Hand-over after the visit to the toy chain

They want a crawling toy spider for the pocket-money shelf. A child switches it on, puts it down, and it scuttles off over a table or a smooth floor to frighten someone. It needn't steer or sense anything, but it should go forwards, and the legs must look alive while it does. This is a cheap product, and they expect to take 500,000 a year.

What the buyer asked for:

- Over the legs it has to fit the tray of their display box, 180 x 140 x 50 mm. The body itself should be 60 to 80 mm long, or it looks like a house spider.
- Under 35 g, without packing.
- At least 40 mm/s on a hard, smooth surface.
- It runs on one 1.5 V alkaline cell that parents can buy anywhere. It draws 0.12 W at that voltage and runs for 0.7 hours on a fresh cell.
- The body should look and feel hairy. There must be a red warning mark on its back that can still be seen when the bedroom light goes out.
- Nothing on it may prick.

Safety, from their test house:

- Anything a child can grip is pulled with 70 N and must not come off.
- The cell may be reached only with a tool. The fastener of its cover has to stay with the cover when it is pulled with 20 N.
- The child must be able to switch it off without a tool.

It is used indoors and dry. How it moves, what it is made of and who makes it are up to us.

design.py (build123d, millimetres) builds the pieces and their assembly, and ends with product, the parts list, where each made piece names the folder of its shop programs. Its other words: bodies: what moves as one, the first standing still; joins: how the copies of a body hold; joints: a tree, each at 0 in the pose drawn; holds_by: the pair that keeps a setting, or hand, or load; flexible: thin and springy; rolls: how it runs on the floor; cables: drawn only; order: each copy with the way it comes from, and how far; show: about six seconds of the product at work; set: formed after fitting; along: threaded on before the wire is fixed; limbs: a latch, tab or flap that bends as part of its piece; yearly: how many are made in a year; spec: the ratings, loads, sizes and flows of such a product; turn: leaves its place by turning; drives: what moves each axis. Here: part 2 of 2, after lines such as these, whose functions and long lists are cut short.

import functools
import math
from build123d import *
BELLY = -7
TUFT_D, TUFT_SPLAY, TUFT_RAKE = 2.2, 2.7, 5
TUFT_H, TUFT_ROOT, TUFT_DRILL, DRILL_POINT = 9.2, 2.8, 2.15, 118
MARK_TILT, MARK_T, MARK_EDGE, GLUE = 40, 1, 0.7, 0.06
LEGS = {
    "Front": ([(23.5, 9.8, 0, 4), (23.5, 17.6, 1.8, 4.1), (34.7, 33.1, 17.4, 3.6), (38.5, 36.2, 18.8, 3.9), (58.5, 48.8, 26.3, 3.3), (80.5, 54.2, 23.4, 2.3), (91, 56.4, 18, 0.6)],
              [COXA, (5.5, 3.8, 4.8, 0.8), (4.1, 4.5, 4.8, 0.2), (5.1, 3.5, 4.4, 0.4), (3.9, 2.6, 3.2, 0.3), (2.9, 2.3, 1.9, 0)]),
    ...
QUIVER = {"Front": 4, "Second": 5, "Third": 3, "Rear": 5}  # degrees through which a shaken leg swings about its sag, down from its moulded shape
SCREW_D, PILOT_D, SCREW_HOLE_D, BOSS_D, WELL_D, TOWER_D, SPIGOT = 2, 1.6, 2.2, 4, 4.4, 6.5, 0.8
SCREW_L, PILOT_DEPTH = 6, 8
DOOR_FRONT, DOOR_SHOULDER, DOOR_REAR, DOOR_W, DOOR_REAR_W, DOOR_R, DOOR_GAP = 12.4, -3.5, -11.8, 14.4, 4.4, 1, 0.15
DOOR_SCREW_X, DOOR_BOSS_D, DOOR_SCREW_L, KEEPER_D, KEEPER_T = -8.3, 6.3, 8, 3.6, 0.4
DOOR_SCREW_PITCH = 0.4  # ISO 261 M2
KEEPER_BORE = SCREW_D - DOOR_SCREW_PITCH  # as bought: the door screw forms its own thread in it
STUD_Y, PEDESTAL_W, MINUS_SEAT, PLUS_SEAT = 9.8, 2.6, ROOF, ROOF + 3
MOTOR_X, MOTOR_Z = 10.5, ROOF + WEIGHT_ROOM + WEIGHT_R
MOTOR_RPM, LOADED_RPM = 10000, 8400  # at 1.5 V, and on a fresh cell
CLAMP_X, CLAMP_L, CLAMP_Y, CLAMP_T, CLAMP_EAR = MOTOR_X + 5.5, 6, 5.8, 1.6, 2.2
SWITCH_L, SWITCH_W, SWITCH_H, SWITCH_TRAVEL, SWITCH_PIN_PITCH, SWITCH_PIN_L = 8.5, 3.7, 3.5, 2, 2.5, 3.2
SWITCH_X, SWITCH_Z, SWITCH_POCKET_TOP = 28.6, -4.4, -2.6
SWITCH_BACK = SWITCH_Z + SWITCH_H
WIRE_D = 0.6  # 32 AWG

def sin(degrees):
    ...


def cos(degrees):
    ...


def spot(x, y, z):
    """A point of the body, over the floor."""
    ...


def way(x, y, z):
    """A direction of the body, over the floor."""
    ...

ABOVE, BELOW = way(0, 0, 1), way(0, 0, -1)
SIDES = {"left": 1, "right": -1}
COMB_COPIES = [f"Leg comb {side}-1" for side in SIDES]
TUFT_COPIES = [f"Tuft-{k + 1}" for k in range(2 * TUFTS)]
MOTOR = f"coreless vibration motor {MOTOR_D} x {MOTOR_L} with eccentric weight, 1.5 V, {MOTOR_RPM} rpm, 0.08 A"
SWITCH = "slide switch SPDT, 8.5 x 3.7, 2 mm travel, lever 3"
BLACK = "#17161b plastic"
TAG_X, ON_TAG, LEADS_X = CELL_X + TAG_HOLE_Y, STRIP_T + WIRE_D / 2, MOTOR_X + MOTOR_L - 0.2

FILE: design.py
# For each left leg: the joint at which it bends, the axis there, and the corners in plan of what lies beyond
BENDS = {"Front": (4, (0, -1), (58.5, 40), (100, 59)), "Second": (4, (0, -1), (42.6, 55.3), (72, 70)),
         "Third": (2, (0.38, 0.92), (-60, 35), (10, 70)), "Rear": (2, (0, 1), (-80, 10), (-12.5, 34.5))}


def leg_limb(name, side):
    """A leg sags and quivers at one of its necks when the body shakes."""
    k, (across_x, across_y), (x0, y0), (x1, y1) = BENDS[name]
    hand, (x, y, z, neck) = SIDES[side], LEGS[name][0][k]
    return {"name": f"{name.lower()} leg {side}", "of": f"Leg comb {side}-1", "box": [[x0, min(hand * y0, hand * y1), -15], [x1, max(hand * y0, hand * y1), 35]],
            "at": [x, hand * y, z - neck / 2], "axis": [hand * across_x, across_y, 0], "range": [-QUIVER[name], 0]}


def wire(colour, *points):
    return {"d": WIRE_D, "finish": f"{colour} plastic", "through": [["body", spot(*at), way(*along)] for at, along in points]}


LIMBS = [leg_limb(name, side) for side in SIDES for name in LEGS]

product = {
    "name": "Crawling toy spider",
    "yearly": 500000,
    "pieces": {
        "Lower shell": {"folder": "lower_shell", "material": "ABS", "finish": BLACK, "set": True},
        "Upper shell": {"folder": "upper_shell", "material": "ABS", "finish": "black felt"},  # nylon flock on sprayed adhesive
        "Marking": {"folder": "marking", "material": "ABS", "finish": "#e0261e phosphorescent plastic"},  # with 15% of strontium aluminate: it glows in the dark
        "Head": {"folder": "head", "material": "PVC", "finish": BLACK},  # plasticised, so that palps and fangs bend and don't prick
        **{f"Leg comb {side}": {"folder": f"leg_comb_{side}", "material": "TPE", "finish": BLACK} for side in SIDES},
        "Cell door": {"folder": "cell_door", "material": "ABS", "finish": BLACK},
        "Motor clamp": {"folder": "motor_clamp", "material": "ABS", "finish": BLACK},
        "Motor pad": {"folder": "motor_pad", "material": "rubber EPDM", "finish": "black rubber"},  # Shore 40 A, self-adhesive
        "Minus contact": {"folder": "minus_contact", "material": "spring steel", "finish": "nickel", "flexible": True},
        "Plus contact": {"folder": "plus_contact", "material": "spring steel", "finish": "nickel", "flexible": True},
        "Tuft": {"bought": f"nylon brush filament 0.15, tuft {TUFT_D} x {TUFT_H} with anchor wire", "material": "PA6", "finish": BLACK, "grams": 0.026},
        "Motor can": {"bought": MOTOR, "material": "steel, nickel plated", "finish": "nickel", "grams": 1.15},
        "Motor shaft": {"bought": MOTOR, "material": "stainless steel", "finish": "steel", "grams": 0.05},
        "Motor weight": {"bought": MOTOR, "material": "tungsten alloy", "finish": "steel", "grams": 0.76},
        "Switch body": {"bought": SWITCH, "material": "zinc steel", "finish": "zinc steel", "grams": 0.24},
        "Switch lever": {"bought": SWITCH, "material": "pom", "finish": "black plastic", "grams": 0.04},
        "Cell": {"bought": "LR44 alkaline button cell 1.5 V 120 mAh", "material": "steel, nickel plated", "finish": "nickel", "grams": 2},
        "Shell screw": {"bought": f"TAPPING {SCREW_D}x{SCREW_L}"},
        "Clamp screw": {"bought": f"TAPPING {SCREW_D}x{SCREW_L}"},
        "Door nut": {"bought": "ISO4032 M2"},
        "Door screw": {"bought": f"ISO7045 M2x{DOOR_SCREW_L}"},
        "Retaining washer": {"bought": f"nylon retaining washer for M2, {KEEPER_BORE} x {KEEPER_D} x {KEEPER_T}", "material": "PA6", "finish": "white plastic", "grams": 0.004,
                             "threads": [{"male": False, "d": SCREW_D, "pitch": DOOR_SCREW_PITCH, "from": [0, 0, 0], "to": [0, 0, KEEPER_T]}]},
    },
    "bodies": {"body": ["Lower shell-1"], "rotor": ["Motor shaft-1", "Motor weight-1"], "lever": ["Switch lever-1"]},
    "joins": [
        *[[copy, "Lower shell-1", "press"] for copy in TUFT_COPIES],  # stapled: an anchor wire in the fold bites into the hole's wall
        *[[copy, "Lower shell-1", "press"] for copy in COMB_COPIES],
        *[[copy, "Lower shell-1", "stake"] for copy in ("Minus contact-1", "Plus contact-1")],
        ["Motor pad-1", "Motor clamp-1", "glue"],
        ["Marking-1", "Upper shell-1", "glue"],
    ],
    "joints": [
        {"name": "motor", "type": "hinge", "on": "body", "moves": "rotor", "at": spot(MOTOR_X, 0, MOTOR_Z), "axis": way(1, 0, 0)},
        {"name": "switch", "type": "slide", "on": "body", "moves": "lever", "at": spot(SWITCH_X, 0, SWITCH_Z), "axis": way(-1, 0, 0), "range": [0, SWITCH_TRAVEL],
         "holds_by": ["Switch body-1", "Switch lever-1"]},
    ],
    "limbs": LIMBS,
    "rolls": {"along": [1, 0, 0], "wheels": []},  # it has no wheels: it hops on its raked tufts at an estimated 70 mm/s, and drifts into curves
    # 0.76 g at 1.17 mm shakes with 0.69 N at 8,400 rpm, 2.5 times the toy's weight, and still with 1.8 times at 7,000
    "drives": [{"joint": "motor", "by": ["Motor can-1", "Motor shaft-1"], "rated": 0.00004, "peak": 0.00012, "speed": LOADED_RPM * 6}],
    # One rail: 1.5 V from the LR44 cell, 0.08 A running and 0.2 A at the start; the switch bears 0.5 A and is the only stop.
    # The cell's own 3 ohm limit a short to 0.5 A, so there is no fuse. Under load it gives 1.26 V fresh (8,400 rpm), and 1.06 V half spent (7,000 rpm).
    # Can of the cell, plus contact, link wire, switch, red lead, motor, blue lead, minus contact, cap of the cell. No board, brake or sensor.
    # Each wire is soldered at its ends and glued down beside the joint against the shaking
    "cables": [
        wire("red", ((TAG_X, STUD_Y, PLUS_SEAT + ON_TAG), (1, -0.2, 0)), ((11.6, 8.4, 4), (1, 0, -0.1)), ((CLAMP_X, 8.9, 3.4), (1, 0, 0)), ((19.3, 6.4, 3.2), (1, -1.2, 0)),
             ((22.3, 4.2, 3), (1, -0.4, -0.1)), ((25.5, 3.1, 2.4), (1, -0.5, -0.1)), ((SWITCH_X, 0.3, SWITCH_BACK + 2.6), (1, -1.2, -0.2))),
        wire("red", ((SWITCH_X - SWITCH_PIN_PITCH, 0.3, SWITCH_BACK + 2.6), (0, 0.8, 1)), ((26.2, 2.2, 4.4), (-0.3, 0.7, 0.7)), ((24.2, 3.3, 5.6), (-1, -0.1, 0.1)), ((LEADS_X, 1.4, MOTOR_Z + 0.5), (-1, -0.2, 0))),
        wire("blue", ((LEADS_X, -1.4, MOTOR_Z + 0.5), (1, -0.3, 0)), ((22.2, -3.2, 5.2), (0, -1, -0.4)), ((20, -6, 3.8), (-1, -0.9, -0.2)), ((CLAMP_X, -8.9, 3.2), (-1, 0, 0)), ((11.6, -8.4, 2.8), (-1, 0, -0.1)),
             ((TAG_X, -STUD_Y, MINUS_SEAT + ON_TAG), (-1, -0.2, -0.2))),
    ],
    "order": [
        {"put": ["Lower shell-1"]},
        {"put": TUFT_COPIES, "from": [-sin(TUFT_RAKE), 0, -cos(TUFT_RAKE)], "travel": 12},
        {"put": COMB_COPIES, "from": ABOVE, "travel": 20},
        {"put": ["Minus contact-1", "Plus contact-1"], "from": ABOVE, "travel": 15},
        {"put": ["Switch body-1", "Switch lever-1"], "from": ABOVE, "travel": 18},
        {"put": ["Motor can-1", "Motor shaft-1", "Motor weight-1"], "from": ABOVE, "travel": 15},
        {"group": "clamp", "steps": [{"put": ["Motor clamp-1"]}, {"put": ["Motor pad-1"], "from": BELOW, "travel": 8}]},
        {"put": ["@clamp"], "from": ABOVE, "travel": 15},
        {"put": ["Clamp screw-1", "Clamp screw-2"], "from": ABOVE, "travel": 15},
        {"put": ["Head-1", "Door nut-1"], "from": ABOVE, "travel": 20},
        {"group": "back", "steps": [{"put": ["Upper shell-1"]}, {"put": ["Marking-1"], "from": way(-sin(MARK_TILT), 0, cos(MARK_TILT)), "travel": 10}]},
        {"put": ["@back"], "from": ABOVE, "travel": 40},
        {"put": ["Shell screw-1", "Shell screw-2", "Shell screw-3"], "from": BELOW, "travel": 28},
        # the screw is run through door and washer beforehand; the three swing in together with the screw slid back
        {"put": ["Cell-1", "Retaining washer-1"], "from": BELOW, "travel": 18},
        {"put": ["Cell door-1"], "turn": {"at": spot(DOOR_FRONT, 0, BELLY), "axis": [0, -1, 0], "angle": 30},
         "path": [[0.6 * v for v in way(-cos(30), 0, -sin(30))], [12 * v for v in BELOW]]},
        {"put": ["Door screw-1"], "from": BELOW, "travel": 16},
    ],
    "show": [
        {"move": {"switch": SWITCH_TRAVEL}, "seconds": 0.5},
        *[{"move": {"motor": 720 * (k + 1), "roll": 12 * (k + 1), **{leg["name"]: leg["range"][(k + i + i // 4) % 2] for i, leg in enumerate(LIMBS)}}, "seconds": 0.25, "steady": True} for k in range(20)],
        {"move": {"switch": 0, **{leg["name"]: 0 for leg in LIMBS}}, "seconds": 0.5},
    ],
    "spec": {"size": [161, 126, 45], "grams": 25, "volts": 1.5, "watts": 0.12, "run_hours": 0.7},
}
